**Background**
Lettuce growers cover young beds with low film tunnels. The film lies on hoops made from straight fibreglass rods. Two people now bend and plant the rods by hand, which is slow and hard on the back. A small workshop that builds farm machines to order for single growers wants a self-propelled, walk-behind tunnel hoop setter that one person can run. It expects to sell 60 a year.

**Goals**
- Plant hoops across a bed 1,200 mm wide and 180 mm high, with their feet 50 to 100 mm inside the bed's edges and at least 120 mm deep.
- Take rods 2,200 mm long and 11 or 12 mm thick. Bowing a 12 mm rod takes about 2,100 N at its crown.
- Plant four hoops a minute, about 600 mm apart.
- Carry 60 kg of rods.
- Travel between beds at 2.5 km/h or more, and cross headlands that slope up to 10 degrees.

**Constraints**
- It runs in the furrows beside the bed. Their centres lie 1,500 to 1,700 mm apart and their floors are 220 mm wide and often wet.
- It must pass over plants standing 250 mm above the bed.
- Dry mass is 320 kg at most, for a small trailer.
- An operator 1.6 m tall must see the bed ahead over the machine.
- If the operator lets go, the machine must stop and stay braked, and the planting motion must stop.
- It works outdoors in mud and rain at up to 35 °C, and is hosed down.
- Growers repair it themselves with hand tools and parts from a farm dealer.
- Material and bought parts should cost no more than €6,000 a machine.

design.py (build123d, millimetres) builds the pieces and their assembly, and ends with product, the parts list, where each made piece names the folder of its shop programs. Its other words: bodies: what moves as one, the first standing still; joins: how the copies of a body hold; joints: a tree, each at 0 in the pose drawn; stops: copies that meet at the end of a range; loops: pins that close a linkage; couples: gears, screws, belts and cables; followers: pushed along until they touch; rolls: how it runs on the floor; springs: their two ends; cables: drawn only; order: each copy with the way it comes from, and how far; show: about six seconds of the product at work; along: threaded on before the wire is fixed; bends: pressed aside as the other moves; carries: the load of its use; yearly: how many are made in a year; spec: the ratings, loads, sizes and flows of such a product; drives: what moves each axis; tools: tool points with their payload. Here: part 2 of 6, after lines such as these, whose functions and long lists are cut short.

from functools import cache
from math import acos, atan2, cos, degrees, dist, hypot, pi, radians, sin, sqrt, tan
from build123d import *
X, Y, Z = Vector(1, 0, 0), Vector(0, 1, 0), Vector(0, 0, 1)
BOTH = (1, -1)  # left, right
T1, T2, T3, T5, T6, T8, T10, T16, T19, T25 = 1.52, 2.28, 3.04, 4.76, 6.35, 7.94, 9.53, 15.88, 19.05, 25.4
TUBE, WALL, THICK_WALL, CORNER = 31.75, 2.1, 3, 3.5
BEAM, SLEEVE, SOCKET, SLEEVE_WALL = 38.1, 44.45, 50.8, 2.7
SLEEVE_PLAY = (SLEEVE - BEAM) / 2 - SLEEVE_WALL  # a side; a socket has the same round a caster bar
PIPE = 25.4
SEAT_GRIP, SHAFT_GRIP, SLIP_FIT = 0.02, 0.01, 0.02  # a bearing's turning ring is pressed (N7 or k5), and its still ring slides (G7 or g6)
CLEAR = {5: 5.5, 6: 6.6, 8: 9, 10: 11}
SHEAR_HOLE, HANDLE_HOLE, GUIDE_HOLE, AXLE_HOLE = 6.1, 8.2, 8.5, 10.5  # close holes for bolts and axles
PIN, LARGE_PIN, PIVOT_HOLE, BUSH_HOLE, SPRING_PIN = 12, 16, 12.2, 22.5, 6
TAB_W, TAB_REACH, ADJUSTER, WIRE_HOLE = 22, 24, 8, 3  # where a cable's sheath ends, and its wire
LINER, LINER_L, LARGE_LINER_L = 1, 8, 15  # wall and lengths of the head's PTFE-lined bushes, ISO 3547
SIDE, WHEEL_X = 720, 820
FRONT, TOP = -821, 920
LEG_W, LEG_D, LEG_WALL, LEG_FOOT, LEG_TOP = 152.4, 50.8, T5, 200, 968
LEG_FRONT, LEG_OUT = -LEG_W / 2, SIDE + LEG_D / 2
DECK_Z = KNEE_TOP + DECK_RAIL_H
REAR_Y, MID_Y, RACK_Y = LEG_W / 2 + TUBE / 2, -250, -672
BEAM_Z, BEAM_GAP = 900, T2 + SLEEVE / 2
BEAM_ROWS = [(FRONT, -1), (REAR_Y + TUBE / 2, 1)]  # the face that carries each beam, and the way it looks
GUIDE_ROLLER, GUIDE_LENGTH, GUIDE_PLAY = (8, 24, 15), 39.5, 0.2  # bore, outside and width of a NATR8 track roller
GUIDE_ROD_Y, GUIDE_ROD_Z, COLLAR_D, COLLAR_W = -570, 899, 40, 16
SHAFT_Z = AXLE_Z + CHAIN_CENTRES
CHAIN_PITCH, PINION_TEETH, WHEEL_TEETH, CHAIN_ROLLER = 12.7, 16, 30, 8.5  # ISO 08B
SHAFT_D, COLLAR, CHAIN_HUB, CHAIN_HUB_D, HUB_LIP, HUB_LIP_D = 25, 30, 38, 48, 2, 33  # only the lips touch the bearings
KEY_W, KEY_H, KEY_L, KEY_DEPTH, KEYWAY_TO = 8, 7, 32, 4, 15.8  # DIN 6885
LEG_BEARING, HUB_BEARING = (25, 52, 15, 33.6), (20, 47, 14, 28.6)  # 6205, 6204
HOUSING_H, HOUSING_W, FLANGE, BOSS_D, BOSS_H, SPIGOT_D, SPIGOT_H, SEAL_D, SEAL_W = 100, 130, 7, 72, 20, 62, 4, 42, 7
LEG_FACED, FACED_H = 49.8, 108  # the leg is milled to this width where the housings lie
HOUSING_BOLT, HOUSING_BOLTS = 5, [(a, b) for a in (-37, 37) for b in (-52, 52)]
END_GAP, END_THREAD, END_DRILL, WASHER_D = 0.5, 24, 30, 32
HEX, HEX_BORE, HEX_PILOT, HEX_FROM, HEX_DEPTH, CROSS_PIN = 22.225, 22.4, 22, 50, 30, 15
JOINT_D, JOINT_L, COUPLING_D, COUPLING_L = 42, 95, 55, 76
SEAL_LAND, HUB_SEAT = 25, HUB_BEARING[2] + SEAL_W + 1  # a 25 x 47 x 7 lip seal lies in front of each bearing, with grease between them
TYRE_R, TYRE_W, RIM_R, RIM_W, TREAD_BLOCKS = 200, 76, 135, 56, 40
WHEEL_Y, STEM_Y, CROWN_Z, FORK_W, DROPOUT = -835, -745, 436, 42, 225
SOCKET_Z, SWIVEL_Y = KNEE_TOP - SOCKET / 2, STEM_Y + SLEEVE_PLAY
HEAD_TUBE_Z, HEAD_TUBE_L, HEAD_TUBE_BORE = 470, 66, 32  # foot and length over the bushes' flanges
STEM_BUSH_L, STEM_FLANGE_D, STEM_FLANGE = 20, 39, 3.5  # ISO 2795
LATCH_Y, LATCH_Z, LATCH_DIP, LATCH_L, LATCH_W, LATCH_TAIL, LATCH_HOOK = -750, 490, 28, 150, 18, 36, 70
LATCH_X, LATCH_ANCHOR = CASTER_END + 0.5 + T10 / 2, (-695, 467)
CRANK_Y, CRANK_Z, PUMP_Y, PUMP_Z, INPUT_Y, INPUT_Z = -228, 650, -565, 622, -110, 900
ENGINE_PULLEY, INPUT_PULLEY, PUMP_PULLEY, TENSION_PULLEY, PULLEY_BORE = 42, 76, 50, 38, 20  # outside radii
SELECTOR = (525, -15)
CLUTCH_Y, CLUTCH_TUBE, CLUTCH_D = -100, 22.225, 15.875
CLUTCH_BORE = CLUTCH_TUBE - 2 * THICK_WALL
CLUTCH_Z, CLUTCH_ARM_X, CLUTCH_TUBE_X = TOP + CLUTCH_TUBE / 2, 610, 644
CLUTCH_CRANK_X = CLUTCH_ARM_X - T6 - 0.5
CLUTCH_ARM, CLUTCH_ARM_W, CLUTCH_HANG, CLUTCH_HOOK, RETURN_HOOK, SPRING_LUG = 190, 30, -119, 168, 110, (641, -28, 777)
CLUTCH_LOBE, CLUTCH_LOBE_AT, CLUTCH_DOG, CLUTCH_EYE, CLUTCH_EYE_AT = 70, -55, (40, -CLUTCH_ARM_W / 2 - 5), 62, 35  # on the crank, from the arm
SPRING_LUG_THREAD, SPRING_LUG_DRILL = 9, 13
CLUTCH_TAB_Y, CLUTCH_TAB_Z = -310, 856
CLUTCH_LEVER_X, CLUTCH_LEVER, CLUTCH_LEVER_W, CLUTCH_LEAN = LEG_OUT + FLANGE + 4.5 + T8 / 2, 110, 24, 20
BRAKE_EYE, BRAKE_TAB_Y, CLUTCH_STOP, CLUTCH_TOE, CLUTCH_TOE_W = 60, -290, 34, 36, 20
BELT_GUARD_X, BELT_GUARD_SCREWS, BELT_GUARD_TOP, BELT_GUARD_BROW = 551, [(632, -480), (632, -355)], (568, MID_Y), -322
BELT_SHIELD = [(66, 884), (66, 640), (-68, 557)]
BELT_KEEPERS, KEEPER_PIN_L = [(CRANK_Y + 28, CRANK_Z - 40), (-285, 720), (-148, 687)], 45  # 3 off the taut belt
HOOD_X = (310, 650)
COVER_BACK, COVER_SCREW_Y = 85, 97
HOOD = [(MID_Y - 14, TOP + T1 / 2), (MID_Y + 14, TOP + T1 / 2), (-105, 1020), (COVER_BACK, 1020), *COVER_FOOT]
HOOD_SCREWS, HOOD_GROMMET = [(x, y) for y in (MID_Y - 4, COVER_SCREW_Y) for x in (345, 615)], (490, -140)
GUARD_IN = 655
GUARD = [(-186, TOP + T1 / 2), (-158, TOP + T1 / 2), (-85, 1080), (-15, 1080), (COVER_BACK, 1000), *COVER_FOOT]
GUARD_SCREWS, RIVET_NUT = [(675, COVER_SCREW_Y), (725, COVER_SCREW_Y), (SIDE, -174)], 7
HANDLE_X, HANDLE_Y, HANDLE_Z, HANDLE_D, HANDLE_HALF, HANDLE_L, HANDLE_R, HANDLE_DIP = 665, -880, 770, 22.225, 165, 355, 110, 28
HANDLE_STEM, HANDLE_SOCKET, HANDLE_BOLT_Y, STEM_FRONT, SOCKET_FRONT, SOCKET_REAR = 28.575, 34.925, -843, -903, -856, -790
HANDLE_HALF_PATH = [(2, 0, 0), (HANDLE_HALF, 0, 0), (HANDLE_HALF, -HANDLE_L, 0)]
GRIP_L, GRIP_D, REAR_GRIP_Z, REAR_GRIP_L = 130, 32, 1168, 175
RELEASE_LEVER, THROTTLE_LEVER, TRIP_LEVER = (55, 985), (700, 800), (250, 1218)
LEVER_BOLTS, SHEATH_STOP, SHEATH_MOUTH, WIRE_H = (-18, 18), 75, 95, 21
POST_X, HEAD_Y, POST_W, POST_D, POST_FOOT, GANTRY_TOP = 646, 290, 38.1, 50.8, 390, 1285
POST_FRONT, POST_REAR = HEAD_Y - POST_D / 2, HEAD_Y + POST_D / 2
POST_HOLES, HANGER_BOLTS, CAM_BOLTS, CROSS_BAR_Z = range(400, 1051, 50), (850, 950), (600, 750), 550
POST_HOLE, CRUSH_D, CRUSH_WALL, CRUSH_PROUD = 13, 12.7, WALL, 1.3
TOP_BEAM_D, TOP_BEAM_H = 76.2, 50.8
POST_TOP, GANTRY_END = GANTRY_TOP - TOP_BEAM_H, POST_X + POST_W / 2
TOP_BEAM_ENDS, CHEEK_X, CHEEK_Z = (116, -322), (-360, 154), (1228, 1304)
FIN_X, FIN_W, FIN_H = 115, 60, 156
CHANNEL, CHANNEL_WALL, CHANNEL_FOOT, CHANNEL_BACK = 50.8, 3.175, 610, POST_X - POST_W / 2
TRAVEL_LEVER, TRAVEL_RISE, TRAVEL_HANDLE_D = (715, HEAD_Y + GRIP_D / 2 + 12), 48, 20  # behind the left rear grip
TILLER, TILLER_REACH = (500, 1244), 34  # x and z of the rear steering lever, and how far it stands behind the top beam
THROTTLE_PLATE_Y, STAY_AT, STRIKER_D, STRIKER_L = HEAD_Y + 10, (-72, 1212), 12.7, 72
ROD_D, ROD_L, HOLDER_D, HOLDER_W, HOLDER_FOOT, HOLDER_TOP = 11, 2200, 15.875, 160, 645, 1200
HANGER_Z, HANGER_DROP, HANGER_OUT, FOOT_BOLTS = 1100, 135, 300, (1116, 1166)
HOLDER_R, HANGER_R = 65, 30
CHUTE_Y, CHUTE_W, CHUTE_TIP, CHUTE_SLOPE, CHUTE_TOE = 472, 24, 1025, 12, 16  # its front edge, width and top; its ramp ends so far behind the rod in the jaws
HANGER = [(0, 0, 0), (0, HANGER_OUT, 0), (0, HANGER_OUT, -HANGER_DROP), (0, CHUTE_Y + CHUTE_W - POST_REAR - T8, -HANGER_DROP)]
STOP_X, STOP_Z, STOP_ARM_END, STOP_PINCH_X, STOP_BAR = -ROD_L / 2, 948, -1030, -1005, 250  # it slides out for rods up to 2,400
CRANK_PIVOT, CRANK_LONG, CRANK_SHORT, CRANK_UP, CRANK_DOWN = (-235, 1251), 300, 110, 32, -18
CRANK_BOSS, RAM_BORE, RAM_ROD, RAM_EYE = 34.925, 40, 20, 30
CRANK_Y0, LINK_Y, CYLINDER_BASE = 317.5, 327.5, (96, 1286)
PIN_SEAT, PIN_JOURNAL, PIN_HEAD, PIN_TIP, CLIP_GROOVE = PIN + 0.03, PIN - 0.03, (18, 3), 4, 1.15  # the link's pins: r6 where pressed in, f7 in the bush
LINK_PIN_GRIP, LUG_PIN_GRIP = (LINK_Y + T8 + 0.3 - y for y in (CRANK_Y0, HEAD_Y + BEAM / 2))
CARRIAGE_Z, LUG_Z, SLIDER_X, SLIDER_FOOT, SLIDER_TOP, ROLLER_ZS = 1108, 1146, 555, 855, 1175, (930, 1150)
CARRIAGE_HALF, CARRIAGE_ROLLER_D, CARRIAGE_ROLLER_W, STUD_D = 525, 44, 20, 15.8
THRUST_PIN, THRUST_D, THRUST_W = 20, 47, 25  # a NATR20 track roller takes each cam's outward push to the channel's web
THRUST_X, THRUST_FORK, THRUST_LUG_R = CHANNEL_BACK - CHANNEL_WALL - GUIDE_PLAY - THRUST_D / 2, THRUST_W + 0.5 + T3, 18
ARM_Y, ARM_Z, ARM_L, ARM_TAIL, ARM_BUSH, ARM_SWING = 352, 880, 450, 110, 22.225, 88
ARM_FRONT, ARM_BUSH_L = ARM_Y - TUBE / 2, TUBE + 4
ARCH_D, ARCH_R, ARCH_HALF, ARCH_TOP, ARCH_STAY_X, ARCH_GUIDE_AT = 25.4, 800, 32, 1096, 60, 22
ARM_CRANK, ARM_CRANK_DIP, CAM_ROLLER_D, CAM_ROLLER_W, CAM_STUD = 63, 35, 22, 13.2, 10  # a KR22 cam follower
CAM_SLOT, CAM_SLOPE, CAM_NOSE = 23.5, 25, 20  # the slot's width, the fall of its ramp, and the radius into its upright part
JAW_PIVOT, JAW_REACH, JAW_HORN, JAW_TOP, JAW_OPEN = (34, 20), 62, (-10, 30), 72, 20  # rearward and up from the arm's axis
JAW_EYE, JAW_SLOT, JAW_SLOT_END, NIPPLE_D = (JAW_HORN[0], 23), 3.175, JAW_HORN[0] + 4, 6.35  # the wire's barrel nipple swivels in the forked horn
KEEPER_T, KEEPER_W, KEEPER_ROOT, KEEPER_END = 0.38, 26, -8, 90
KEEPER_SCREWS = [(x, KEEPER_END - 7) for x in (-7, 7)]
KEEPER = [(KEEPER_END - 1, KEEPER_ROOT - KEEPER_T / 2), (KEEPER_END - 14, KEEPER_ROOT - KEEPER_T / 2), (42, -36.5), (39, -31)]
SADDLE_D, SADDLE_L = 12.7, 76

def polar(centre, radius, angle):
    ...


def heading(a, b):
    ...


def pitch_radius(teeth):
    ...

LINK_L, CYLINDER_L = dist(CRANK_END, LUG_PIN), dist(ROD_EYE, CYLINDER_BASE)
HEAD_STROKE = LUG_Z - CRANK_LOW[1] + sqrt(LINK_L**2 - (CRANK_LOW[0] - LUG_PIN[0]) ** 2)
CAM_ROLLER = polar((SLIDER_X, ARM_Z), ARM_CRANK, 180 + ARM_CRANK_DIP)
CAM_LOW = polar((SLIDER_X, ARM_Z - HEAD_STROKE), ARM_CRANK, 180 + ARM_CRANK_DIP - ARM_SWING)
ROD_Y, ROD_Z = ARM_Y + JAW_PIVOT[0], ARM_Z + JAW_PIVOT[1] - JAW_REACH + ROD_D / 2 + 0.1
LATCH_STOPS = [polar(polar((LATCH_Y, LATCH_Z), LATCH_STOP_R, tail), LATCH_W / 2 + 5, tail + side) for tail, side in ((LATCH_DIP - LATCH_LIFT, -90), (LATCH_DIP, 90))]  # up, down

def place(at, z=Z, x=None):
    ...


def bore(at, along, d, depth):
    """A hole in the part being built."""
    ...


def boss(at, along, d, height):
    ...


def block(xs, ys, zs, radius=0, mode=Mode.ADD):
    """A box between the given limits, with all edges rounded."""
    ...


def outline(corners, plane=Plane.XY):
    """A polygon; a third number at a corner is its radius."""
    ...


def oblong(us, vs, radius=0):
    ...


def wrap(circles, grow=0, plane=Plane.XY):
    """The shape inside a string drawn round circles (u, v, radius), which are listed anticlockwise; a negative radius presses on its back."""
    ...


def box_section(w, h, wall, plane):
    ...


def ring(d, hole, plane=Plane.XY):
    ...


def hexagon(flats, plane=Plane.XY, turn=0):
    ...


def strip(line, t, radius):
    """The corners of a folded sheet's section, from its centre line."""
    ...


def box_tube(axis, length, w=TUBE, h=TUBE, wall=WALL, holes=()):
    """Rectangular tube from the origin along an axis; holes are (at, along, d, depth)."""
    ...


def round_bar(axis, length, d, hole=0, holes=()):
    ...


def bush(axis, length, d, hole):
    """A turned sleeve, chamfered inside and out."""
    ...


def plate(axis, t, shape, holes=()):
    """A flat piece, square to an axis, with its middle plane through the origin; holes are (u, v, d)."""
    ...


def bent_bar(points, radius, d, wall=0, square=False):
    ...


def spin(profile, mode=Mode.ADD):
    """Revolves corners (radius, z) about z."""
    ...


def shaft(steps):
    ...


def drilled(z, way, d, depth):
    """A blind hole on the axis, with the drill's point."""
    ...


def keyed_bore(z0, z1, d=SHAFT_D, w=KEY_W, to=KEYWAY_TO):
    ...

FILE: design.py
def make_fork_arm():
    """About the axle, which lies in a slot in its end; it sweeps forward from the crown."""
    back, rise = SWIVEL_Y - WHEEL_Y, CROWN_Z - TYRE_R
    with BuildSketch() as face:
        SlotArc(ThreePointArc((0, 0), (64, 100), (back, rise + 10), mode=Mode.PRIVATE), FORK_W)
        split(bisect_by=Plane.XZ.offset(-rise))
        add(wrap([(0, 0, AXLE_HOLE / 2), (*polar((0, 0), FORK_W, DROPOUT), AXLE_HOLE / 2)]), mode=Mode.SUBTRACT)
    return plate("X", T8, face.sketch)


def make_latch_lug():
    """About the latch's pivot; it is welded between the caster bars and under the rear one."""
    rear, front = (SWIVEL_Y + s * SLEEVE / 2 - LATCH_Y for s in BOTH)
    under = SOCKET_Z + SLEEVE_PLAY - SLEEVE / 2 - LATCH_Z
    corners = [(front, 35), (front, -38, 10), (68, -38, 8), (68, under), (rear, under), (rear, 35)]
    return plate("X", T10, corners, [(0, 0, PIN)] + [(y - LATCH_Y, z - LATCH_Z, 6) for y, z in (LATCH_ANCHOR, *LATCH_STOPS)])


def make_latch():
    with BuildSketch() as face:
        add(wrap([(-LATCH_L + LATCH_W / 2, 0, LATCH_W / 2), (LATCH_TAIL, 0, LATCH_W / 2)]))
        Circle(14)
        fillet(face.vertices().filter_by_position(Axis.X, -14, 14), 6)
    return plate("X", T10, face.sketch, [(0, 0, PIVOT_HOLE), (-LATCH_HOOK, 0, 6)])


# ---- Main clutch ----
# The return spring holds it out, and the gearbox's brake is then on. A hand lever's cable turns the crank, which draws the arm after it
# by the clutch spring. The engine turns anticlockwise, seen on its shaft's end, so the belt's front run is the slack one; the spring keeps 135 N in it,
# and with 143 degrees of wrap the belt passes 13 N m. The lever on the shaft's outer end pulls the brake off.
def make_clutch_tube():
    return round_bar("X", CLUTCH_LEVER_X - T8 / 2 - 0.5 - CLUTCH_TUBE_X, CLUTCH_TUBE, CLUTCH_BORE)


CLUTCH_SHAFT_L = CLUTCH_LEVER_X + T8 / 2 + 20 - CLUTCH_CRANK_X + T6 / 2


def make_clutch_shaft():
    return round_bar("X", CLUTCH_SHAFT_L, CLUTCH_D, holes=[((CLUTCH_SHAFT_L - 10, -CLUTCH_D, 0), Y, SHEAR_HOLE, 2 * CLUTCH_D)])


def make_clutch_arm():
    """Lies along +y from the shaft, on which it is loose."""
    holes = [(0, 0, CLUTCH_BORE), (CLUTCH_ARM, 0, 10), (CLUTCH_HOOK, 0, 8), (RETURN_HOOK, 0, 6)]
    return plate("X", T6, wrap([(y, 0, CLUTCH_ARM_W / 2) for y in (0, CLUTCH_ARM)]), holes)


CRANK_EDGE = -11


def make_clutch_crank():
    """Welded on the shaft, beside the arm. Its eye lies along +y, and takes the nipple of the clutch cable."""
    dog, lobe = (polar((0, 0), r, angle - CLUTCH_EYE_AT) for r, angle in ((hypot(*CLUTCH_DOG), heading((0, 0), CLUTCH_DOG)), (CLUTCH_LOBE, CLUTCH_LOBE_AT)))
    corners = [(-17, 17, 16), (72, 10, 6), (72, CRANK_EDGE, 4), (50, CRANK_EDGE, 6), (11, -82, 10), (-12, -82, 10)]
    holes = [(0, 0, CLUTCH_BORE), (*dog, 6), (*lobe, 8), (CLUTCH_EYE, 0, CLEAR[6])]
    with BuildPart() as crank:
        add(plate("X", T6, corners, holes))
        bore((0, CLUTCH_EYE, CRANK_EDGE), Z, WIRE_HOLE, -CRANK_EDGE)
    return crank.part


def make_clutch_spacer():
    """The hub of the clutch arm."""
    return round_bar("X", CLUTCH_TUBE_X - CLUTCH_ARM_X - T6 / 2 - 0.5, CLUTCH_TUBE, CLUTCH_BORE)


def make_clutch_lever():
    """Its toe lies on a switch while the clutch is out."""
    holes = [(0, 0, CLUTCH_BORE), (0, BRAKE_EYE, CLEAR[6]), (0, CLUTCH_LEVER, 8)]
    with BuildSketch() as face:
        add(wrap([(0, 0, CLUTCH_LEVER_W / 2), (0, CLUTCH_LEVER, CLUTCH_LEVER_W / 2)]))
        add(wrap([(0, 0, CLUTCH_TOE_W / 2), (*polar((0, 0), CLUTCH_TOE + 3, 180 + CLUTCH_LEAN), CLUTCH_TOE_W / 2)]))
        Circle(16)
        fillet([v for v in face.vertices() if hypot(v.X, v.Y) < 20], 3)
    return plate("X", T8, face.sketch, holes)


def make_clutch_stop():
    return round_bar("Z", CLUTCH_LEVER_X + T8 / 2 - LEG_OUT - T3, T10)


def make_lever_hub():
    return round_bar("X", 20, CLUTCH_TUBE, CLUTCH_BORE, [((10, -PIPE, 0), Y, SHEAR_HOLE, 2 * PIPE)])


def make_spring_lug():
    """Stands on the inside of the left leg; the return spring's anchor is screwed into its end, at the origin."""
    with BuildPart() as lug:
        boss((0, 0, 0), Z, CLUTCH_D, SIDE - LEG_D / 2 - SPRING_LUG[0])
        drilled(0, 1, 5, SPRING_LUG_DRILL)
        bore((0, 0, 0), Z, 6, SPRING_LUG_THREAD)
    return lug.part


def make_clutch_tab():
    """Reaches forward from under the hood's cross tube, clear of the belt, and holds the sheath of the clutch cable."""
    hole = CLUTCH_TAB_Z - TOP + TUBE
    with BuildPart() as tab:
        extrude(outline(strip([(MID_Y - CLUTCH_TAB_Y, -T8 / 2), (0, -T8 / 2), (0, hole - TAB_W / 2)], T8, 12), Plane.YZ), TAB_W / 2, both=True)
        bore((0, -T8 / 2, hole), Y, ADJUSTER, T8)
    return tab.part


# ---- Covers and controls ----
def make_cable_tab():
    """About the hole for a cable's adjuster; its edge toward -x is welded on."""
    r = TAB_W / 2
    return plate("Z", T8, [(-TAB_REACH, -r), (r, -r, 8), (r, r, 8), (-TAB_REACH, r)], [(0, 0, ADJUSTER)])


def make_belt_guard():
    """Covers both belts on the side of the crop. Origin: in its plane, under the deck."""
    nose, roof, neck, rim = PUMP_Y - PUMP_PULLEY - 14, CRANK_Z + ENGINE_PULLEY + 12 - DECK_Z, TOP - TUBE - T1 / 2 - DECK_Z, 50
    (back, knee), brow = BELT_SHIELD[1], BELT_GUARD_BROW
    corners = [(nose + 6, 10), (BELT_SHIELD[2][0], 10, 20), (back, knee - DECK_Z, 10), (back, 275, 10), (MID_Y + 14, 275), (MID_Y + 14, neck - 10),
               (MID_Y - 14, neck - 10), (MID_Y - 14, 312), (brow + 6, 312, 20), (brow + 6, roof - 6), (nose + 6, roof - 6)]
    (foot, front), (_, rear) = BELT_GUARD_SCREWS
    folds = [((20, -T1 / 2), foot + 10 - BELT_GUARD_X, front - 20, rear + 20), ((roof - 20, roof), rim, nose + 6, brow - rim - 4), ((neck - 20, neck), 30, MID_Y - 14, MID_Y + 14)]
    with BuildPart() as guard:
        add(plate("X", T1, corners))
        for (root, z), reach, start, end in folds:
            extrude(outline(strip([(0, root), (0, z), (reach, z)], T1, T1), Plane.XZ.offset(-start)), end - start, dir=Y)
        for y, low, high in ((nose, 10, roof - 6), (brow, roof, 272)):
            extrude(outline(strip([(0, y + 20), (0, y), (rim, y)], T1, T1), Plane.XY.offset(low)), high - low, dir=Z)
        for (x, y), z in zip([*BELT_GUARD_SCREWS, BELT_GUARD_TOP], (-T1, -T1, neck - T1 / 2)):
            bore((x - BELT_GUARD_X, y, z), Z, CLEAR[5], T1)
    return guard.part


def make_belt_keeper():
    """Three stand on the guard, and make the slack belt drop out of the engine's pulley."""
    return round_bar("X", KEEPER_PIN_L, T6)


def make_belt_shield():
    """Shuts the belts in from behind and below, between the guard and the leg; it is notched for the bearing housing."""
    width, (back, top) = SIDE - LEG_D / 2 - BELT_GUARD_X - 2, BELT_SHIELD[0]
    with BuildPart() as shield:
        extrude(outline(strip([(y - back, z - top) for y, z in BELT_SHIELD], T1, T1), Plane.YZ), width, dir=-X)
        block((-FLANGE - 7, 0), (-T1, T1), (SHAFT_Z - FACED_H / 2 - 2 - top, 0), mode=Mode.SUBTRACT)
    return shield.part


def make_hood():
    """Over the gearbox; origin at its inner end, on the top frame."""
    with BuildPart() as hood:
        extrude(outline(strip([(y, z - TOP) for y, z in HOOD], T1, 2 * T1), Plane.YZ), HOOD_X[1] - HOOD_X[0], dir=X)
        for x, y in HOOD_SCREWS:
            bore((x - HOOD_X[0], y, 0), Z, CLEAR[5], T1)
        bore((SELECTOR[0] - HOOD_X[0], SELECTOR[1], HOOD[2][1] - TOP - T1), Z, 22, 2 * T1)
        bore(GROMMET_AT - (HOOD_X[0], 0, TOP) - HOOD_NORMAL * T1, HOOD_NORMAL, 14, 2 * T1)
    return hood.part


HOOD_SLOPE = radians(heading(HOOD[1], HOOD[2]))
HOOD_NORMAL = Vector(0, -sin(HOOD_SLOPE), cos(HOOD_SLOPE))
GROMMET_AT = Vector(*HOOD_GROMMET, HOOD[2][1] + (HOOD_GROMMET[1] - HOOD[2][0]) * tan(HOOD_SLOPE))


def make_hood_end():
    """Notched for the clutch tube and the coupling."""
    rim = [(y, z - TOP, 4) for y, z in HOOD[2:4]]
    notches = [(33, 0), (33, 28, 10), (-33, 28, 10), (-33, 0), (CLUTCH_Y + 15, 0), (CLUTCH_Y + 15, 26, 10), (CLUTCH_Y - 15, 26, 10), (CLUTCH_Y - 15, 0)]
    return plate("X", T1, [(HOOD[1][0], 0), *rim, (COVER_BACK, 0), *notches])


def make_tall_guard():
    """Over the top of the left leg; origin at its inner edge, on the top frame."""
    with BuildPart() as guard:
        extrude(outline(strip([(y, z - TOP) for y, z in GUARD], T1, 2 * T1), Plane.YZ), LEG_OUT - GUARD_IN, dir=X)
        for x, y in GUARD_SCREWS:
            bore((x - GUARD_IN, y, 0), Z, CLEAR[5], T1)
    return guard.part


def make_guard_side():
    """Notched for the bearing housing and the clutch tube; it carries the clutch lever's stop and the lever that opens the jaws."""
    half, high = HOUSING_W / 2 + 3, SHAFT_Z + HOUSING_H / 2 + 3 - TOP
    notches = [(half, 0), (half, high, 10), (-half, high, 10), (-half, 0), (CLUTCH_Y + 13, 0), (CLUTCH_Y + 13, 25, 10), (CLUTCH_Y - 13, 25, 10), (CLUTCH_Y - 13, 0)]
    corners = [(GUARD[1][0], 0), *[(y, z - TOP, 4) for y, z in GUARD[2:5]], (COVER_BACK, 0), *notches]
    return plate("X", T3, corners, [(RELEASE_LEVER[0] + y, RELEASE_LEVER[1] - TOP, CLEAR[6]) for y in LEVER_BOLTS])


def make_legend_strip():
    """Bridges the left leg's upper bearing cap, under two of the housing's bolts; it shows the places of the levers."""
    reach, rise = hypot(*HOUSING_BOLTS[0]), BOSS_H - FLANGE + 5
    half = [(reach + 8, T1 / 2), (reach - 10, T1 / 2), (BOSS_D / 2 + 3, rise)]
    with BuildPart() as bridge:
        extrude(outline(strip(half + [(-x, z) for x, z in half[::-1]], T1, T1), Plane.XZ), 10, both=True)
        for s in BOTH:
            bore((s * reach, 0, 0), Z, CLEAR[HOUSING_BOLT], T1)
    return bridge.part


def make_handle_plate():
    """About the handle's stem; it is welded on the front of the post."""
    post = SIDE - HANDLE_X
    return plate("Y", T8, [(post, 60), (-14, 60, 8), (-14, 28, 6), (-68, -4, 8), (post - TUBE / 2, -125, 8), (post, -125)], [(0, 0, HANDLE_SOCKET + 0.3)])


def make_handle_socket():
    return round_bar("Y", SOCKET_REAR - SOCKET_FRONT, HANDLE_SOCKET, HANDLE_SOCKET - 2 * THICK_WALL, [((0, HANDLE_BOLT_Y - SOCKET_FRONT, -20), Z, HANDLE_HOLE, 40)])


def make_handle_stem():
    holes = [((0, HANDLE_BOLT_Y - STEM_FRONT, -20), Z, HANDLE_HOLE, 40), ((-20, HANDLE_Y - STEM_FRONT, 0), X, BUSH_HOLE, 40)]
    return round_bar("Y", SOCKET_REAR - STEM_FRONT, HANDLE_STEM, HANDLE_STEM - 2 * WALL, holes)


def make_handlebar_half():
    return bent_bar(HANDLE_HALF_PATH, HANDLE_R, HANDLE_D, WALL)


def make_handlebar_gusset():
    """Ties the two halves together under the stem."""
    with BuildSketch() as face:
        add(outline([(-54, -HANDLE_D / 2), (-54, -24, 8), (54, -24, 8), (54, -HANDLE_D / 2)]))
        Circle(HANDLE_STEM / 2 + 0.2, mode=Mode.SUBTRACT)
    return plate("Y", T5, face.sketch)


def make_rear_handle():
    return round_bar("Z", REAR_GRIP_L, HANDLE_D, HANDLE_D - 2 * WALL)


def make_throttle_plate():
    """On the outside of the left post; the throttle lever on its front is set from beside the engine."""
    post = GANTRY_END - THROTTLE_LEVER[0]
    corners = [(post, 30), (post, -145), (30, -145, 5), (30, 30, 5)]
    return plate("Y", T5, corners, [(0, z, CLEAR[6]) for z in LEVER_BOLTS] + [(8, -122, 12)])


def make_trip_plate():
    """On the back of the top beam, for the lever that works the head: its knob stands above all that the head moves."""
    return plate("Y", T5, oblong((-32, 32), (-16, 50), 6), [(x, 0, CLEAR[6]) for x in LEVER_BOLTS])


def make_travel_plate():
    """On the outside of the left post, under the grip, for the travel lever."""
    post = GANTRY_END - TRAVEL_LEVER[0]
    front, rear = (y - TRAVEL_LEVER[1] for y in (POST_FRONT + CORNER, POST_REAR - CORNER))
    return plate("Z", T5, [(post, front), (16, front, 10), (16, 30, 10), (-16, 30, 10), (post, rear)], [(0, y, CLEAR[6]) for y in LEVER_BOLTS])


def make_tiller_plate():
    """Stands out from the back of the top beam, for the lever that steers from the working place."""
    return plate("Z", T5, [(-40, -TILLER_REACH), (40, -TILLER_REACH), (30, 16, 10), (-30, 16, 10)], [(x, 0, CLEAR[6]) for x in LEVER_BOLTS])


# ---- Gantry ----
def make_hanger_stub():
    return box_tube("Y", POST_FRONT - T6 - BEAM_ROWS[1][0] - BEAM_GAP - SLEEVE / 2, BEAM, BEAM, SLEEVE_WALL)


def make_hanger_plate():
    return plate("Y", T6, oblong((-24, 24), (-70, 70), 8), [(0, z - BEAM_Z, CLEAR[8]) for z in HANGER_BOLTS])


def sleeved_holes(at, way, depth):
    """A bolt's hole through a tube, opened for the sleeve in the wall on the side that way points to."""
    return [(Vector(at) + way * depth / 2, -way, d, reach) for d, reach in ((CLEAR[8], depth), (POST_HOLE, depth / 2))]


def make_gantry_post():
    """The row of holes sets the head's height for the bed."""
    holes = [hole for z in (*POST_HOLES, *FOOT_BOLTS) for hole in sleeved_holes((0, 0, z - POST_FOOT), -Y if z in CAM_BOLTS + FOOT_BOLTS else Y, POST_D)]
    return box_tube("Z", POST_TOP - POST_FOOT, POST_W, POST_D, WALL, holes)


def make_post_sleeve():
    return round_bar("Z", POST_D - WALL + CRUSH_PROUD, CRUSH_D, CRUSH_D - 2 * CRUSH_WALL)


def make_cross_bar_sleeve():
    return round_bar("Z", PIPE - WALL + CRUSH_PROUD, CRUSH_D, CRUSH_D - 2 * CRUSH_WALL)


def make_guide_channel():
    """Its back lies on y = 0; the carriage's rollers run between its flanges."""
    half = [(CHANNEL / 2, 0), (CHANNEL / 2, CHANNEL), (CHANNEL / 2 - CHANNEL_WALL, CHANNEL), (CHANNEL / 2 - CHANNEL_WALL, CHANNEL_WALL)]
    section = half + [(-x, y) for x, y in half[::-1]]
    with BuildPart() as channel:
        extrude(outline(section), POST_TOP - CHANNEL_FOOT, dir=Z)
    return channel.part


HOSE_PLATE_X, HOSE_PLATE_SCREWS = 410, [(-22, -10), (52, -10)]


def make_left_top_beam():
    holes = [((HOSE_PLATE_X + x - TOP_BEAM_ENDS[0], -TOP_BEAM_D / 2, z), Y, RIVET_NUT, 5) for x, z in HOSE_PLATE_SCREWS]
    return box_tube("X", GANTRY_END - TOP_BEAM_ENDS[0], TOP_BEAM_D, TOP_BEAM_H, WALL, holes)


def make_right_top_beam():
    return box_tube("X", GANTRY_END + TOP_BEAM_ENDS[1], TOP_BEAM_D, TOP_BEAM_H, WALL)


def make_beam_cap():
    return plate("X", T1, oblong((-TOP_BEAM_D / 2, TOP_BEAM_D / 2), (-TOP_BEAM_H / 2, TOP_BEAM_H / 2), CORNER))


def make_cheek():
    """About the bell crank's pivot. Two of them bridge the gap in the top beam."""
    x, z = CRANK_PIVOT
    corners = oblong([c - x for c in CHEEK_X], [c - z for c in CHEEK_Z], 4)
    return plate("Y", T5, corners, [(0, 0, LARGE_PIN), (CYLINDER_BASE[0] - x, CYLINDER_BASE[1] - z, LARGE_PIN)])


def make_gantry_gusset():
    return plate("Y", T3, [(0, 0, 2), (0, -105, 2), (-40, -105, 2), (-130, -15, 2), (-130, 0, 2)])


def make_gantry_fin():
    """Stands on the rear cheek, beside the end of the raised bell crank."""
    return plate("Y", T3, [(0, 0), (0, FIN_H, 3), (-14, FIN_H, 3), (-FIN_W, 44, 20), (-FIN_W, 0)])


def make_hose_plate():
    """Keeps the hoses off the top beam's edge."""
    return plate("Y", T2, oblong((-72, 72), (-20, 26), 6), [(x, z, 5.5) for x, z in HOSE_PLATE_SCREWS])


def make_hook():
    with BuildSketch() as face:
        with BuildLine():
            Line((0, 0), (0, -20))
            JernArc((0, -20), (0, -1), 38, 170)
        trace(line_width=14)
    return plate("Y", T6, face.sketch)


def make_cable_stay():
    """Carries the switch that the raised carriage presses, and its cable."""
    return plate("Y", T5, oblong((-14, 14), (-24, 54), 6))


def make_cross_bar():
    holes = [hole for k in BOTH for hole in sleeved_holes((GANTRY_END + k * POST_X, 0, 0), -Y, PIPE)]
    return box_tube("X", 2 * GANTRY_END, PIPE, PIPE, WALL, holes)


def make_cross_bar_foot():
    return plate("Y", T3, oblong((-POST_W / 2, POST_W / 2), (-36, 36), 14), [(0, 0, CLEAR[8])])


def make_cam_plate():
    """About the lower bolt. Its slot swings an arm down in the first 105 of the stroke, while the rod's end is above the bed,
    and holds it upright for the last 145, which push the end straight in."""
    x, low = CAM_LOW[0] - POST_X, CAM_LOW[1] - CAM_BOLTS[0] - 4
    start = CAM_ROLLER[0] - POST_X, CAM_ROLLER[1] - CAM_BOLTS[0]
    crest_x = polar((x - CAM_NOSE, 0), CAM_NOSE, 90 - CAM_SLOPE)[0]
    crest = crest_x, start[1] - (crest_x - start[0]) * tan(radians(CAM_SLOPE))
    nose, end = polar(crest, -CAM_NOSE, 90 - CAM_SLOPE), polar(start, 16, 180 - CAM_SLOPE)
    edge, dip = SLIDER_X - ARM_BUSH / 2 - 3 - POST_X, ARM_Z - HEAD_STROKE - ARM_BUSH / 2 - 5 - CAM_BOLTS[0]  # the arm's bush passes here
    high, inner, top = CAM_BOLTS[1] - CAM_BOLTS[0] + 20, end[0] - 28, end[1] + 26
    corners = [(POST_W / 2, -34, 6), (POST_W / 2, high, 12), (-24, high, 12), (-50, dip, 14), (edge, dip, 14), (edge, top, 50), (inner, top, 24),
               (inner, nose[1] - 40, 40), (x - 44, -34, 40)]
    with BuildSketch() as face:
        add(outline(corners))
        with BuildLine(mode=Mode.PRIVATE) as path:
            Line((x, low), (x, nose[1]))
            CenterArc(nose, CAM_NOSE, 0, 90 - CAM_SLOPE)
            Line(crest, end)
        add(Face(path.wire().offset_2d(CAM_SLOT / 2)), mode=Mode.SUBTRACT)
    return plate("Y", T8, face.sketch, [(0, z - CAM_BOLTS[0], CLEAR[8]) for z in CAM_BOLTS])


def make_rod_hanger():
    return bent_bar(HANGER, HANGER_R, HOLDER_D)


def make_rod_chute():
    """The front of a rod hanger, about the rod in the jaws. A rod that is rolled over its tip falls down its front edge, and its ramp leads it into the jaws."""
    front, back, tip, toe = CHUTE_Y - ROD_Y, CHUTE_Y + CHUTE_W - ROD_Y, CHUTE_TIP - ROD_Z, -ROD_D / 2 - 4
    knee = toe + (front - CHUTE_TOE) * tan(radians(CHUTE_SLOPE))
    ramp = [(front, knee, 25), (CHUTE_TOE, toe, 2), (CHUTE_TOE, toe - 10, 4), (back, knee - 14, 40)]
    return plate("X", T6, [*ramp, (back, tip - 30, 30), (front + 8, tip, 4), (front, tip, 4)])


def make_hanger_foot():
    """About the rod hanger's root; two bolts through the post hold it."""
    return plate("Y", T8, oblong((-17, 17), (-16, FOOT_BOLTS[1] - HANGER_Z + 14), 6), [(0, z - HANGER_Z, 8) for z in FOOT_BOLTS])

def make_stop_arm():
    return box_tube("X", -STOP_ARM_END - GANTRY_END, wall=SLEEVE_WALL, holes=[((STOP_PINCH_X - STOP_ARM_END, 0, TUBE / 2), -Z, CLEAR[10], 5)])


def make_stop_bar():
    return box_tube("X", STOP_BAR, PIPE, PIPE)


def make_rod_stop():
    """The rods in the hangers are pushed against it, and its tongue centres the rod in the jaws."""
    y, foot = ROD_Y - HEAD_Y, ROD_Z - STOP_Z - 25
    tongue = [(y - 35, -18, 10), (y - 25, foot, 10), (CHUTE_Y - HEAD_Y, foot, 30), (CHUTE_Y - HEAD_Y + 10, -18, 10)]
    return plate("X", T2, [(-18, -18, 4), *tongue, (320, -18, 4), (320, 88, 4), (36, 88, 4), (36, 18, 10), (-18, 18, 4)])


# ---- Planting head ----
def make_bell_crank():
    """About its pivot, with the long arm along +x."""
    corners = [(-32, -30, 28), (CRANK_LONG - 70, -24, 60), (CRANK_LONG + 18, -18, 17), (CRANK_LONG + 18, 18, 17), (CRANK_LONG - 70, 42, 60), (40, 42, 20),
               (18, CRANK_SHORT + 18, 16), (-18, CRANK_SHORT + 18, 16)]
    return plate("Y", T10, corners, [(0, 0, CRANK_BOSS + 0.3), (CRANK_LONG, 0, PIN), (0, CRANK_SHORT, LARGE_PIN)])


def make_crank_cheek():
    """The second side of the fork that takes the cylinder's rod."""
    return plate("Y", T5, wrap([(0, 0, 30), (0, CRANK_SHORT, 18)]), [(0, 0, CRANK_BOSS + 0.3), (0, CRANK_SHORT, LARGE_PIN)])


def make_crank_boss():
    return bush("Y", TOP_BEAM_D - 1, CRANK_BOSS, LARGE_PIN + 2 * LINER)


def make_cylinder_spacer():
    return bush("Y", TOP_BEAM_D - POST_D - 0.5, PIPE, LARGE_PIN + 0.5)


def make_head_link():
    return plate("Y", T8, wrap([(0, 0, 16), (LINK_L, 0, 16)]), [(x, 0, PIN + 2 * LINER) for x in (0, LINK_L)])


def pin_steps(seat, grip):
    return [(PIN_JOURNAL, -grip - PIN_TIP, -seat), (PIN_SEAT, -seat, 0), (PIN_HEAD[0], 0, PIN_HEAD[1])]


def stepped_pin(seat, grip):
    """It overhangs, so it is pressed in up to its head, which lies on z = 0; the link turns on its thinner end."""
    with BuildPart() as pin:
        shaft(pin_steps(seat, grip))
        extrude(ring(PIN_HEAD[0], CLIPS[PIN][0], Plane.XY.offset(-grip)), -CLIP_GROOVE, mode=Mode.SUBTRACT)
    return pin.part


def make_link_pin():
    return stepped_pin(T10, LINK_PIN_GRIP)


def make_lug_pin():
    return stepped_pin(T16, LUG_PIN_GRIP)


def make_carriage_beam():
    return box_tube("X", 2 * CARRIAGE_HALF, BEAM, BEAM, SLEEVE_WALL)


def make_carriage_lug():
    foot = CARRIAGE_Z - BEAM / 2 - LUG_Z
    return plate("Y", T16, [(-32, foot, 3), (32, foot, 3), (18, 18, 15), (-18, 18, 15)], [(0, 0, PIN)])


def make_striker():
    """Stands on the carriage, and presses a switch at the top of the stroke."""
    return round_bar("Z", STRIKER_L, STRIKER_D)


def make_slider():
    """The roller studs stand in its +x side; the arm's bush runs through it."""
    holes = [((BEAM / 2, 0, z - SLIDER_FOOT), -X, LARGE_PIN, 5) for z in ROLLER_ZS] + [((0, -BEAM / 2, ARM_Z - SLIDER_FOOT), Y, BUSH_HOLE, BEAM)]
    return box_tube("Z", SLIDER_TOP - SLIDER_FOOT, BEAM, BEAM, SLEEVE_WALL, holes)


ROLLER_AT = CHANNEL_BACK - CHANNEL_WALL - 0.5 - CARRIAGE_ROLLER_W - SLIDER_X - BEAM / 2
STUD_STEPS = [(STUD_D, -SLEEVE_WALL, 0), (25, 0, ROLLER_AT - 0.3), (STUD_D, ROLLER_AT - 0.3, ROLLER_AT + CARRIAGE_ROLLER_W - 1)]


def make_roller_stud():
    with BuildPart() as stud:
        shaft(STUD_STEPS)
    return stud.part


def make_carriage_roller():
    return bush("Z", CARRIAGE_ROLLER_W, CARRIAGE_ROLLER_D, LARGE_PIN)


def make_thrust_lug():
    """About the thrust roller's pin; two of them stand on a slider's side."""
    root = SLIDER_X + BEAM / 2 - THRUST_X
    with BuildSketch() as face:
        add(outline(oblong((root, 0), (-THRUST_LUG_R, THRUST_LUG_R))))
        Circle(THRUST_LUG_R)
    return plate("Y", T3, face.sketch, [(0, 0, THRUST_PIN)])


def make_slider_bush():
    return bush("Y", ARM_FRONT - 2.5 - HEAD_Y + BEAM / 2, ARM_BUSH, LARGE_PIN)


def make_arch():
    """Origin at its crown; the rod bows up against it."""
    with BuildPart() as arch:
        with BuildLine(Plane.XZ) as path:
            CenterArc((0, -ARCH_R), ARCH_R, 90 - ARCH_HALF, 2 * ARCH_HALF)
        sweep(ring(ARCH_D, ARCH_D - 2 * WALL, Plane(path.line @ 0, z_dir=path.line % 0)), path.line)
    return arch.part


def arch_fork(front):
    """Straddles the arch; its flared fingers keep the bowed rod under it."""
    r = ARCH_D / 2
    finger = [(r, r + 0.5, 10), (r, -20, 10), (21, -40, 1.5), (27, -40, 1.5)]
    return plate("X", T6, [*[(-u, *rest) for u, *rest in finger[::-1]], *finger, (27, 26, 12), *front])


def make_arch_stay():
    """From the back of the carriage beam over the arch."""
    beam = HEAD_Y + BEAM / 2 - ROD_Y
    return arch_fork([(beam, 26), (beam, -4), (-27, -12, 6)])


def make_arch_guide():
    return arch_fork([(-27, 26, 12)])


def make_bending_arm():
    return box_tube("X", ARM_TAIL + ARM_L, wall=SLEEVE_WALL, holes=[((ARM_TAIL, -TUBE / 2, 0), Y, BUSH_HOLE, TUBE)])


def make_arm_bush():
    return bush("Y", ARM_BUSH_L, ARM_BUSH, LARGE_PIN + 2 * LINER)


def make_arm_crank():
    """About the arm's pivot; it lies on the front of the arm's tail and carries the cam roller."""
    roller = polar((0, 0), ARM_CRANK, 180 + ARM_CRANK_DIP)
    return plate("Y", T10, wrap([(*roller, 16), (-30, 0, 12), (-85, 0, 12)]), [(*roller, CAM_STUD)])


def make_chuck_plate():
    """About the arm's tip, on whose front it is welded; it keeps the leaves off the rod."""
    return plate("Y", T5, [(-118, 4, 3), (-118, -40, 10), (-100, -54, 8), (18, -54, 8), (18, -14, 8), (0, 4, 3)])


def make_rod_saddle():
    """Under the arm's tip; it presses the rod's end down."""
    return round_bar("Y", SADDLE_L, SADDLE_D)


def make_jaw_lug():
    """About the arm's axis. Two of them carry the jaw's pin, and their fingers stop the rod as it comes in from behind.
    Their beaks shed a falling rod past the keeper."""
    (u, v), h = JAW_PIVOT, TUBE / 2
    fence = u - ROD_D / 2 - 0.2
    corners = [(5, h), (5, JAW_TOP), (29, JAW_TOP), (KEEPER_END + 2, 2, 3), (KEEPER_END + 2, -6, 3), (u + 10, -4, 14), (fence, -24, 6), (fence, -52, 3), (14, -52, 6), (5, -h), (h, -h), (h, h)]
    return plate("X", T6, corners, [(u, v, PIN)])


def make_jaw_stay():
    """On top of both lugs, about the hole for the adjuster; the jaw's spring stands under it."""
    return plate("Z", T8, oblong((-14, 14), (-TAB_W / 2, 38), 5), [(0, 0, ADJUSTER)])


def make_chuck_jaw():
    """About the arm's axis: a hook behind the arm, for rods of 8 to 12. Its seat is an arc about the pivot, so the rod's force neither opens
    nor binds it. Shut, its horn lies on the arm; it swings in under the arm, clear of the post, until its heel meets the arm's back."""
    (u, v), (horn, top), h = JAW_PIVOT, JAW_HORN, TUBE / 2
    seat, throat, nose = v - JAW_REACH, u - 7, u + 15
    back, crook, heel = (polar(JAW_PIVOT, dist(JAW_PIVOT, p), heading(JAW_PIVOT, p) + JAW_OPEN) for p in ((-1, -h - 1), (h, -h - 1), (h, 12)))
    tongue = [(horn - 3.5, top), (horn - 3.5, top + 4), (horn + 3.5, top + 4), (horn + 3.5, top)]
    corners = [(horn - 9, h, 2), (horn - 9, top, 1), *tongue, (12, top, 20), (u + 14, v + 18, 14), (u + 14, v - 14, 20), (u + 9, seat + 13, 4), (throat, seat + 13, 3),
               (throat, seat + 7), (u, seat + 7), (nose, seat - 8, 2), (nose, seat - 12, 2), (back[0], seat - 12, 10), (*back, 3), (*crook, 3), (*heel, 10), (h + 2.5, h, 2)]
    with BuildSketch(mode=Mode.PRIVATE) as mouth:
        with Locations(JAW_PIVOT):
            Circle(JAW_REACH)
        add(outline(oblong((throat, nose), (seat - 1, seat + 8))), mode=Mode.INTERSECT)
    with BuildSketch() as face:
        add(outline(corners))
        add(mouth.sketch, mode=Mode.SUBTRACT)
        for corner in (throat, u + 7):
            fillet(face.vertices().sort_by_distance((corner, seat, 0))[0], 3)
    with BuildPart() as jaw:
        add(plate("X", T10, face.sketch, [(u, v, PIN + 2 * LINER)]))
        bore((-T10 / 2, *JAW_EYE), X, CLEAR[6], T10)
        block((-JAW_SLOT / 2, JAW_SLOT / 2), (horn - 9, JAW_SLOT_END), (h, top + 4), mode=Mode.SUBTRACT)
    return jaw.part


def make_keeper_stay():
    """From the back of the arm, beside the jaw; about the arm's axis."""
    half = [(9, TUBE / 2), (KEEPER_W / 2 + 1, KEEPER[1][0], 6), (KEEPER_W / 2 + 1, KEEPER_END, 3)]
    return plate("Z", T6, half + [(-x, *rest) for x, *rest in half[::-1]], [(x, y, 5) for x, y in KEEPER_SCREWS])


def make_rod_keeper():
    """A leaf spring like a crane hook's latch. It funnels the rod into the jaw, lifts 5 to let it pass, and stands end-on behind it."""
    with BuildPart() as keeper:
        extrude(outline(strip(KEEPER, KEEPER_T, 2), Plane.YZ), KEEPER_W / 2, both=True)
        for x, y in KEEPER_SCREWS:
            bore((x, y, KEEPER_ROOT), -Z, CLEAR[5], KEEPER_T)
    return keeper.part


# ---- Bought: fasteners and bearings ----
HEXAGON = {5: (8, 3.5, 4.7), 6: (10, 4, 5.2), 8: (13, 5.3, 6.8), 10: (16, 6.4, 8.4)}  # across flats, head, nut


@cache
def bolt(d, length):
    with BuildPart() as screw:
        extrude(hexagon(HEXAGON[d][0]), HEXAGON[d][1])
        boss((0, 0, 0), -Z, d, length)
    return screw.part


@cache
def lock_nut(d):
    flats, _, height = HEXAGON[d]
    with BuildPart() as nut:
        extrude(hexagon(flats), height)
        boss((0, 0, height), Z, 0.9 * flats, 0.3 * d)
        bore((0, 0, 0), Z, d, 2 * height)
    return nut.part


def plain_nut(flats, height):
    with BuildPart() as nut:
        extrude(hexagon(flats), height)
        bore((0, 0, 0), Z, 10, height)
    return nut.part


WELD_NUT, WASHER_T, SMALL_WASHER_T, RIVET_NUT_L = 8, 2, 1.6, 11


def make_weld_nut():
    return plain_nut(17, WELD_NUT)


def make_thin_nut():
    return plain_nut(16, 5)


def make_washer():
    return round_bar("Z", WASHER_T, 20, AXLE_HOLE)


def make_small_washer():
    return round_bar("Z", SMALL_WASHER_T, 16, 8.4)


def make_link_washer():
    return round_bar("Z", 2.5, 24, 13)


def make_spring_pin():  # without its slit
    return round_bar("Z", 35, SPRING_PIN + 0.08, 3.6)


ADJUSTER_THREAD, ADJUSTER_HEAD = 12, 18


def make_cable_adjuster():
    """A hollow screw with its lock nut, which bears on z = 0."""
    with BuildPart() as screw:
        boss((0, 0, -ADJUSTER_THREAD), Z, ADJUSTER, ADJUSTER_THREAD + ADJUSTER_HEAD)
        extrude(hexagon(13), 4)
        extrude(hexagon(10, Plane.XY.offset(ADJUSTER_HEAD)), -6)
        bore((0, 0, -ADJUSTER_THREAD), Z, 5.4, ADJUSTER_THREAD + ADJUSTER_HEAD)
    return screw.part


def make_wire_nipple():  # without the wire's hole and the grub screw that pinches it
    return Pos(0, 0, -T10 / 2) * round_bar("Z", T10, NIPPLE_D)


def make_rivet_nut():  # without its flush head and bulge
    return round_bar("Z", RIVET_NUT_L, RIVET_NUT + 0.08, 5)


def headed(d, length, head, height):
    with BuildPart() as screw:
        boss((0, 0, 0), Z, head, height)
        boss((0, 0, 0), -Z, d, length)
    return screw.part


def make_stop_screw():
    return headed(6, 6, 10, 6)


def make_set_screw():
    with BuildPart() as screw:
        boss((0, 0, 0), -Z, 8, 8)
    return screw.part


CLIPS = {12: (9, 18.5, 1.1), 16: (12, 23, 1.3), 20: (15, 29, 1.5)}  # groove, outside, thickness


@cache
def clevis_pin(d, grip):
    """The head lies on z = 0 and the shank points to -z; the clip's groove begins at the grip."""
    groove, _, thick = CLIPS[d]
    r = d / 2 - 0.03
    with BuildPart() as pin:
        spin([(0, 3), (d / 2 + 3, 3), (d / 2 + 3, 0), (r, 0), (r, -grip), (groove / 2, -grip), (groove / 2, -grip - thick - 0.05),
              (r, -grip - thick - 0.05), (r, -grip - 3), (r - 0.6, -grip - 3.6), (0, -grip - 3.6)])
    return pin.part


@cache
def clip(d):
    groove, outside, thick = CLIPS[d]
    with BuildPart() as e_clip:
        extrude(ring(outside, groove), thick)
        block((0, outside), (-0.4 * groove, 0.4 * groove), (0, thick), mode=Mode.SUBTRACT)
    return e_clip.part


ANCHOR_POST = 14
LIGHT_ANCHOR, HEAVY_ANCHOR = (6, 8, 5, 8), (8, 13, 8, 16)  # thread, hexagon, post, head


@cache
def spring_anchor(post=ANCHOR_POST, size=LIGHT_ANCHOR):
    """A stud with a hexagon, and a post under whose head a spring's hook lies."""
    stud, flats, d, head = size
    with BuildPart() as anchor:
        boss((0, 0, 0), -Z, stud, 6)
        extrude(hexagon(flats), 3)
        boss((0, 0, 3), Z, d, post + 3)
        boss((0, 0, post + 6), Z, head, 1.5)
    return anchor.part


def coil(ends, d, wire, anchor=LIGHT_ANCHOR):
    """A tension spring between two anchor posts."""
    return round_bar("Z", (ends[1] - ends[0]).length - anchor[2], d, d - 2 * wire)


def hooked(ends, anchor=LIGHT_ANCHOR):
    way = (ends[1] - ends[0]).normalized()
    return place(ends[0] + way * anchor[2] / 2, way)


@cache
def inner_ring(size):
    return round_bar("Z", size[2], size[3], size[0])


@cache
def outer_ring(size):
    return round_bar("Z", size[2], size[1], size[3] + 0.6)


@cache
def lined_bush(d, length):
    """A wrapped steel bush with a PTFE lining, which runs dry."""
    return round_bar("Z", length, d + 2 * LINER + 0.05, d + 0.07)


def make_stem_bush():
    """Its flange stands on z = 0."""
    with BuildPart() as sleeve_bush:
        boss((0, 0, 0), Z, STEM_FLANGE_D, STEM_FLANGE)
        boss((0, 0, 0), Z, HEAD_TUBE_BORE + 0.05, STEM_BUSH_L)
        bore((0, 0, 0), Z, SHAFT_D, STEM_BUSH_L)
    return sleeve_bush.part


RACE_D, RACE_LIP_D, RACE_LIP = 13, 17, 0.5
THRUST_RACE_D, THRUST_LIP_D = 25, 37


def roller_race(width, d=RACE_D, lip=RACE_LIP_D):
    """The inner race of a needle roller, with a side plate at each end, from z = 0."""
    for z in (0, width - RACE_LIP):
        boss((0, 0, z), Z, lip, RACE_LIP)
    boss((0, 0, 0), Z, d, width)


def roller_ring(d, width, race=RACE_D):
    """The ring that turns on that race."""
    with BuildPart() as roller:
        extrude(ring(d, race + 0.06, Plane.XY.offset(RACE_LIP + 0.1)), width - 2 * RACE_LIP - 0.2)
    return roller.part


def make_guide_roller():
    return roller_ring(*GUIDE_ROLLER[1:])


def make_guide_roller_race():
    with BuildPart() as race:
        roller_race(GUIDE_ROLLER[2])
        bore((0, 0, 0), Z, GUIDE_ROLLER[0] + SLIP_FIT, GUIDE_ROLLER[2])
    return race.part


def make_thrust_roller():
    return roller_ring(THRUST_D, THRUST_W, THRUST_RACE_D)


def make_thrust_roller_race():
    with BuildPart() as race:
        roller_race(THRUST_W, THRUST_RACE_D, THRUST_LIP_D)
        bore((0, 0, 0), Z, THRUST_PIN, THRUST_W)
    return race.part


CAM_STUD_L, CAM_STUD_THREAD = 23, 12


def make_cam_roller():
    return roller_ring(CAM_ROLLER_D, CAM_ROLLER_W)


def make_cam_roller_stud():
    with BuildPart() as stud:
        roller_race(CAM_ROLLER_W)
        boss((0, 0, CAM_ROLLER_W), Z, CAM_STUD, CAM_STUD_L)
        extrude(hexagon(5), 5, mode=Mode.SUBTRACT)
    return stud.part


def hexagon_hubs(length):
    """Bores for the 22.2 hexagon in both ends of a coupling."""
    for z in (0, length - HEX_DEPTH - END_GAP):
        extrude(hexagon(HEX_BORE, Plane.XY.offset(z)), HEX_DEPTH + END_GAP, mode=Mode.SUBTRACT)


def make_universal_joint():  # drawn straight, as one piece with its boot
    with BuildPart() as cardan:
        boss((0, 0, 0), Z, JOINT_D, JOINT_L)
        for z in (-16, -3, 10):
            boss((0, 0, JOINT_L / 2 + z), Z, JOINT_D + 5, 6)
        hexagon_hubs(JOINT_L)
        for z in (CROSS_PIN, JOINT_L - CROSS_PIN):
            bore((0, -JOINT_D, z), Y, SPRING_PIN, 2 * JOINT_D)
    return cardan.part


def make_coupling():  # its hubs and sliding disc are drawn as one piece
    with BuildPart() as coupling:
        boss((0, 0, 0), Z, COUPLING_D - 3, COUPLING_L)
        for z in (0, COUPLING_L - HEX_DEPTH):
            boss((0, 0, z), Z, COUPLING_D, HEX_DEPTH)
        hexagon_hubs(COUPLING_L)
    return coupling.part


def make_rope_hook():
    """It stands out along +y and turns up."""
    with BuildPart() as hook:
        add(bent_bar([(0, 0, 0), (0, 36, 0), (0, 36, 36)], 14, 10))
        with Locations((0, 36, 40)):
            Sphere(8)
    return hook.part


def make_lip_seal():
    return round_bar("Z", SEAL_W, SEAL_D + 0.2, COLLAR)


def make_hub_seal():
    return round_bar("Z", SEAL_W, HUB_BEARING[1] + 0.2, SEAL_LAND)


def make_bearing_cap():
    """Its rim lies on z = 0."""
    r = SEAL_D / 2
    with BuildPart() as cap:
        spin([(0, 1), (r - 2, 1), (r - 2, -6), (r + 0.04, -6), (r + 0.04, 0), (r + 2, 0), (r + 2, 3, 2), (0, 3)])
    return cap.part


def make_key():
    with BuildPart() as key:
        with BuildSketch(Plane.YZ):
            SlotOverall(KEY_L, KEY_W, rotation=90)
        extrude(amount=KEY_H)
    return key.part


def make_shaft_collar():
    return round_bar("Z", COLLAR_W, COLLAR_D, PIPE, [((0, 0, COLLAR_W / 2), X, 8, COLLAR_D)])


def make_leg_plug():
    with BuildPart() as plug:
        extrude(outline(oblong((-LEG_D / 2, LEG_D / 2), (-LEG_W / 2, LEG_W / 2), LEG_WALL + 1)), 3)
        extrude(box_section(LEG_D - 2 * LEG_WALL + 0.08, LEG_W - 2 * LEG_WALL + 0.08, 2, Plane.XY), -10)
    return plug.part


# ---- Bought: chain drive, crawlers and wheels ----
def chain_wheel(teeth):
    """A tooth gap lies on +x, over the keyway."""
    r = pitch_radius(teeth)
    with BuildPart() as wheel:
        with BuildSketch():
            Circle(r + 4)
            with PolarLocations(r, teeth):
                add(wrap([(0, 0, CHAIN_ROLLER / 2 + 0.1), (6, 0, 6.2)]), mode=Mode.SUBTRACT)
        extrude(amount=3.6, both=True)
        boss((0, 0, HUB_LIP - CHAIN_HUB / 2), Z, CHAIN_HUB_D, CHAIN_HUB - 2 * HUB_LIP)
        boss((0, 0, -CHAIN_HUB / 2), Z, HUB_LIP_D, CHAIN_HUB)
        bore((0, 0, -CHAIN_HUB / 2), Z, SHAFT_D, CHAIN_HUB)
        chamfer([rim for rim in wheel.edges().filter_by(GeomType.CIRCLE) if abs(rim.radius - SHAFT_D / 2) < 0.01], 1.5)
        keyed_bore(-CHAIN_HUB / 2, CHAIN_HUB / 2, w=KEY_W + 2 * SLIP_FIT)
    return wheel.part


def make_chain_pinion():
    return chain_wheel(PINION_TEETH)


def make_chain_wheel():
    return chain_wheel(WHEEL_TEETH)
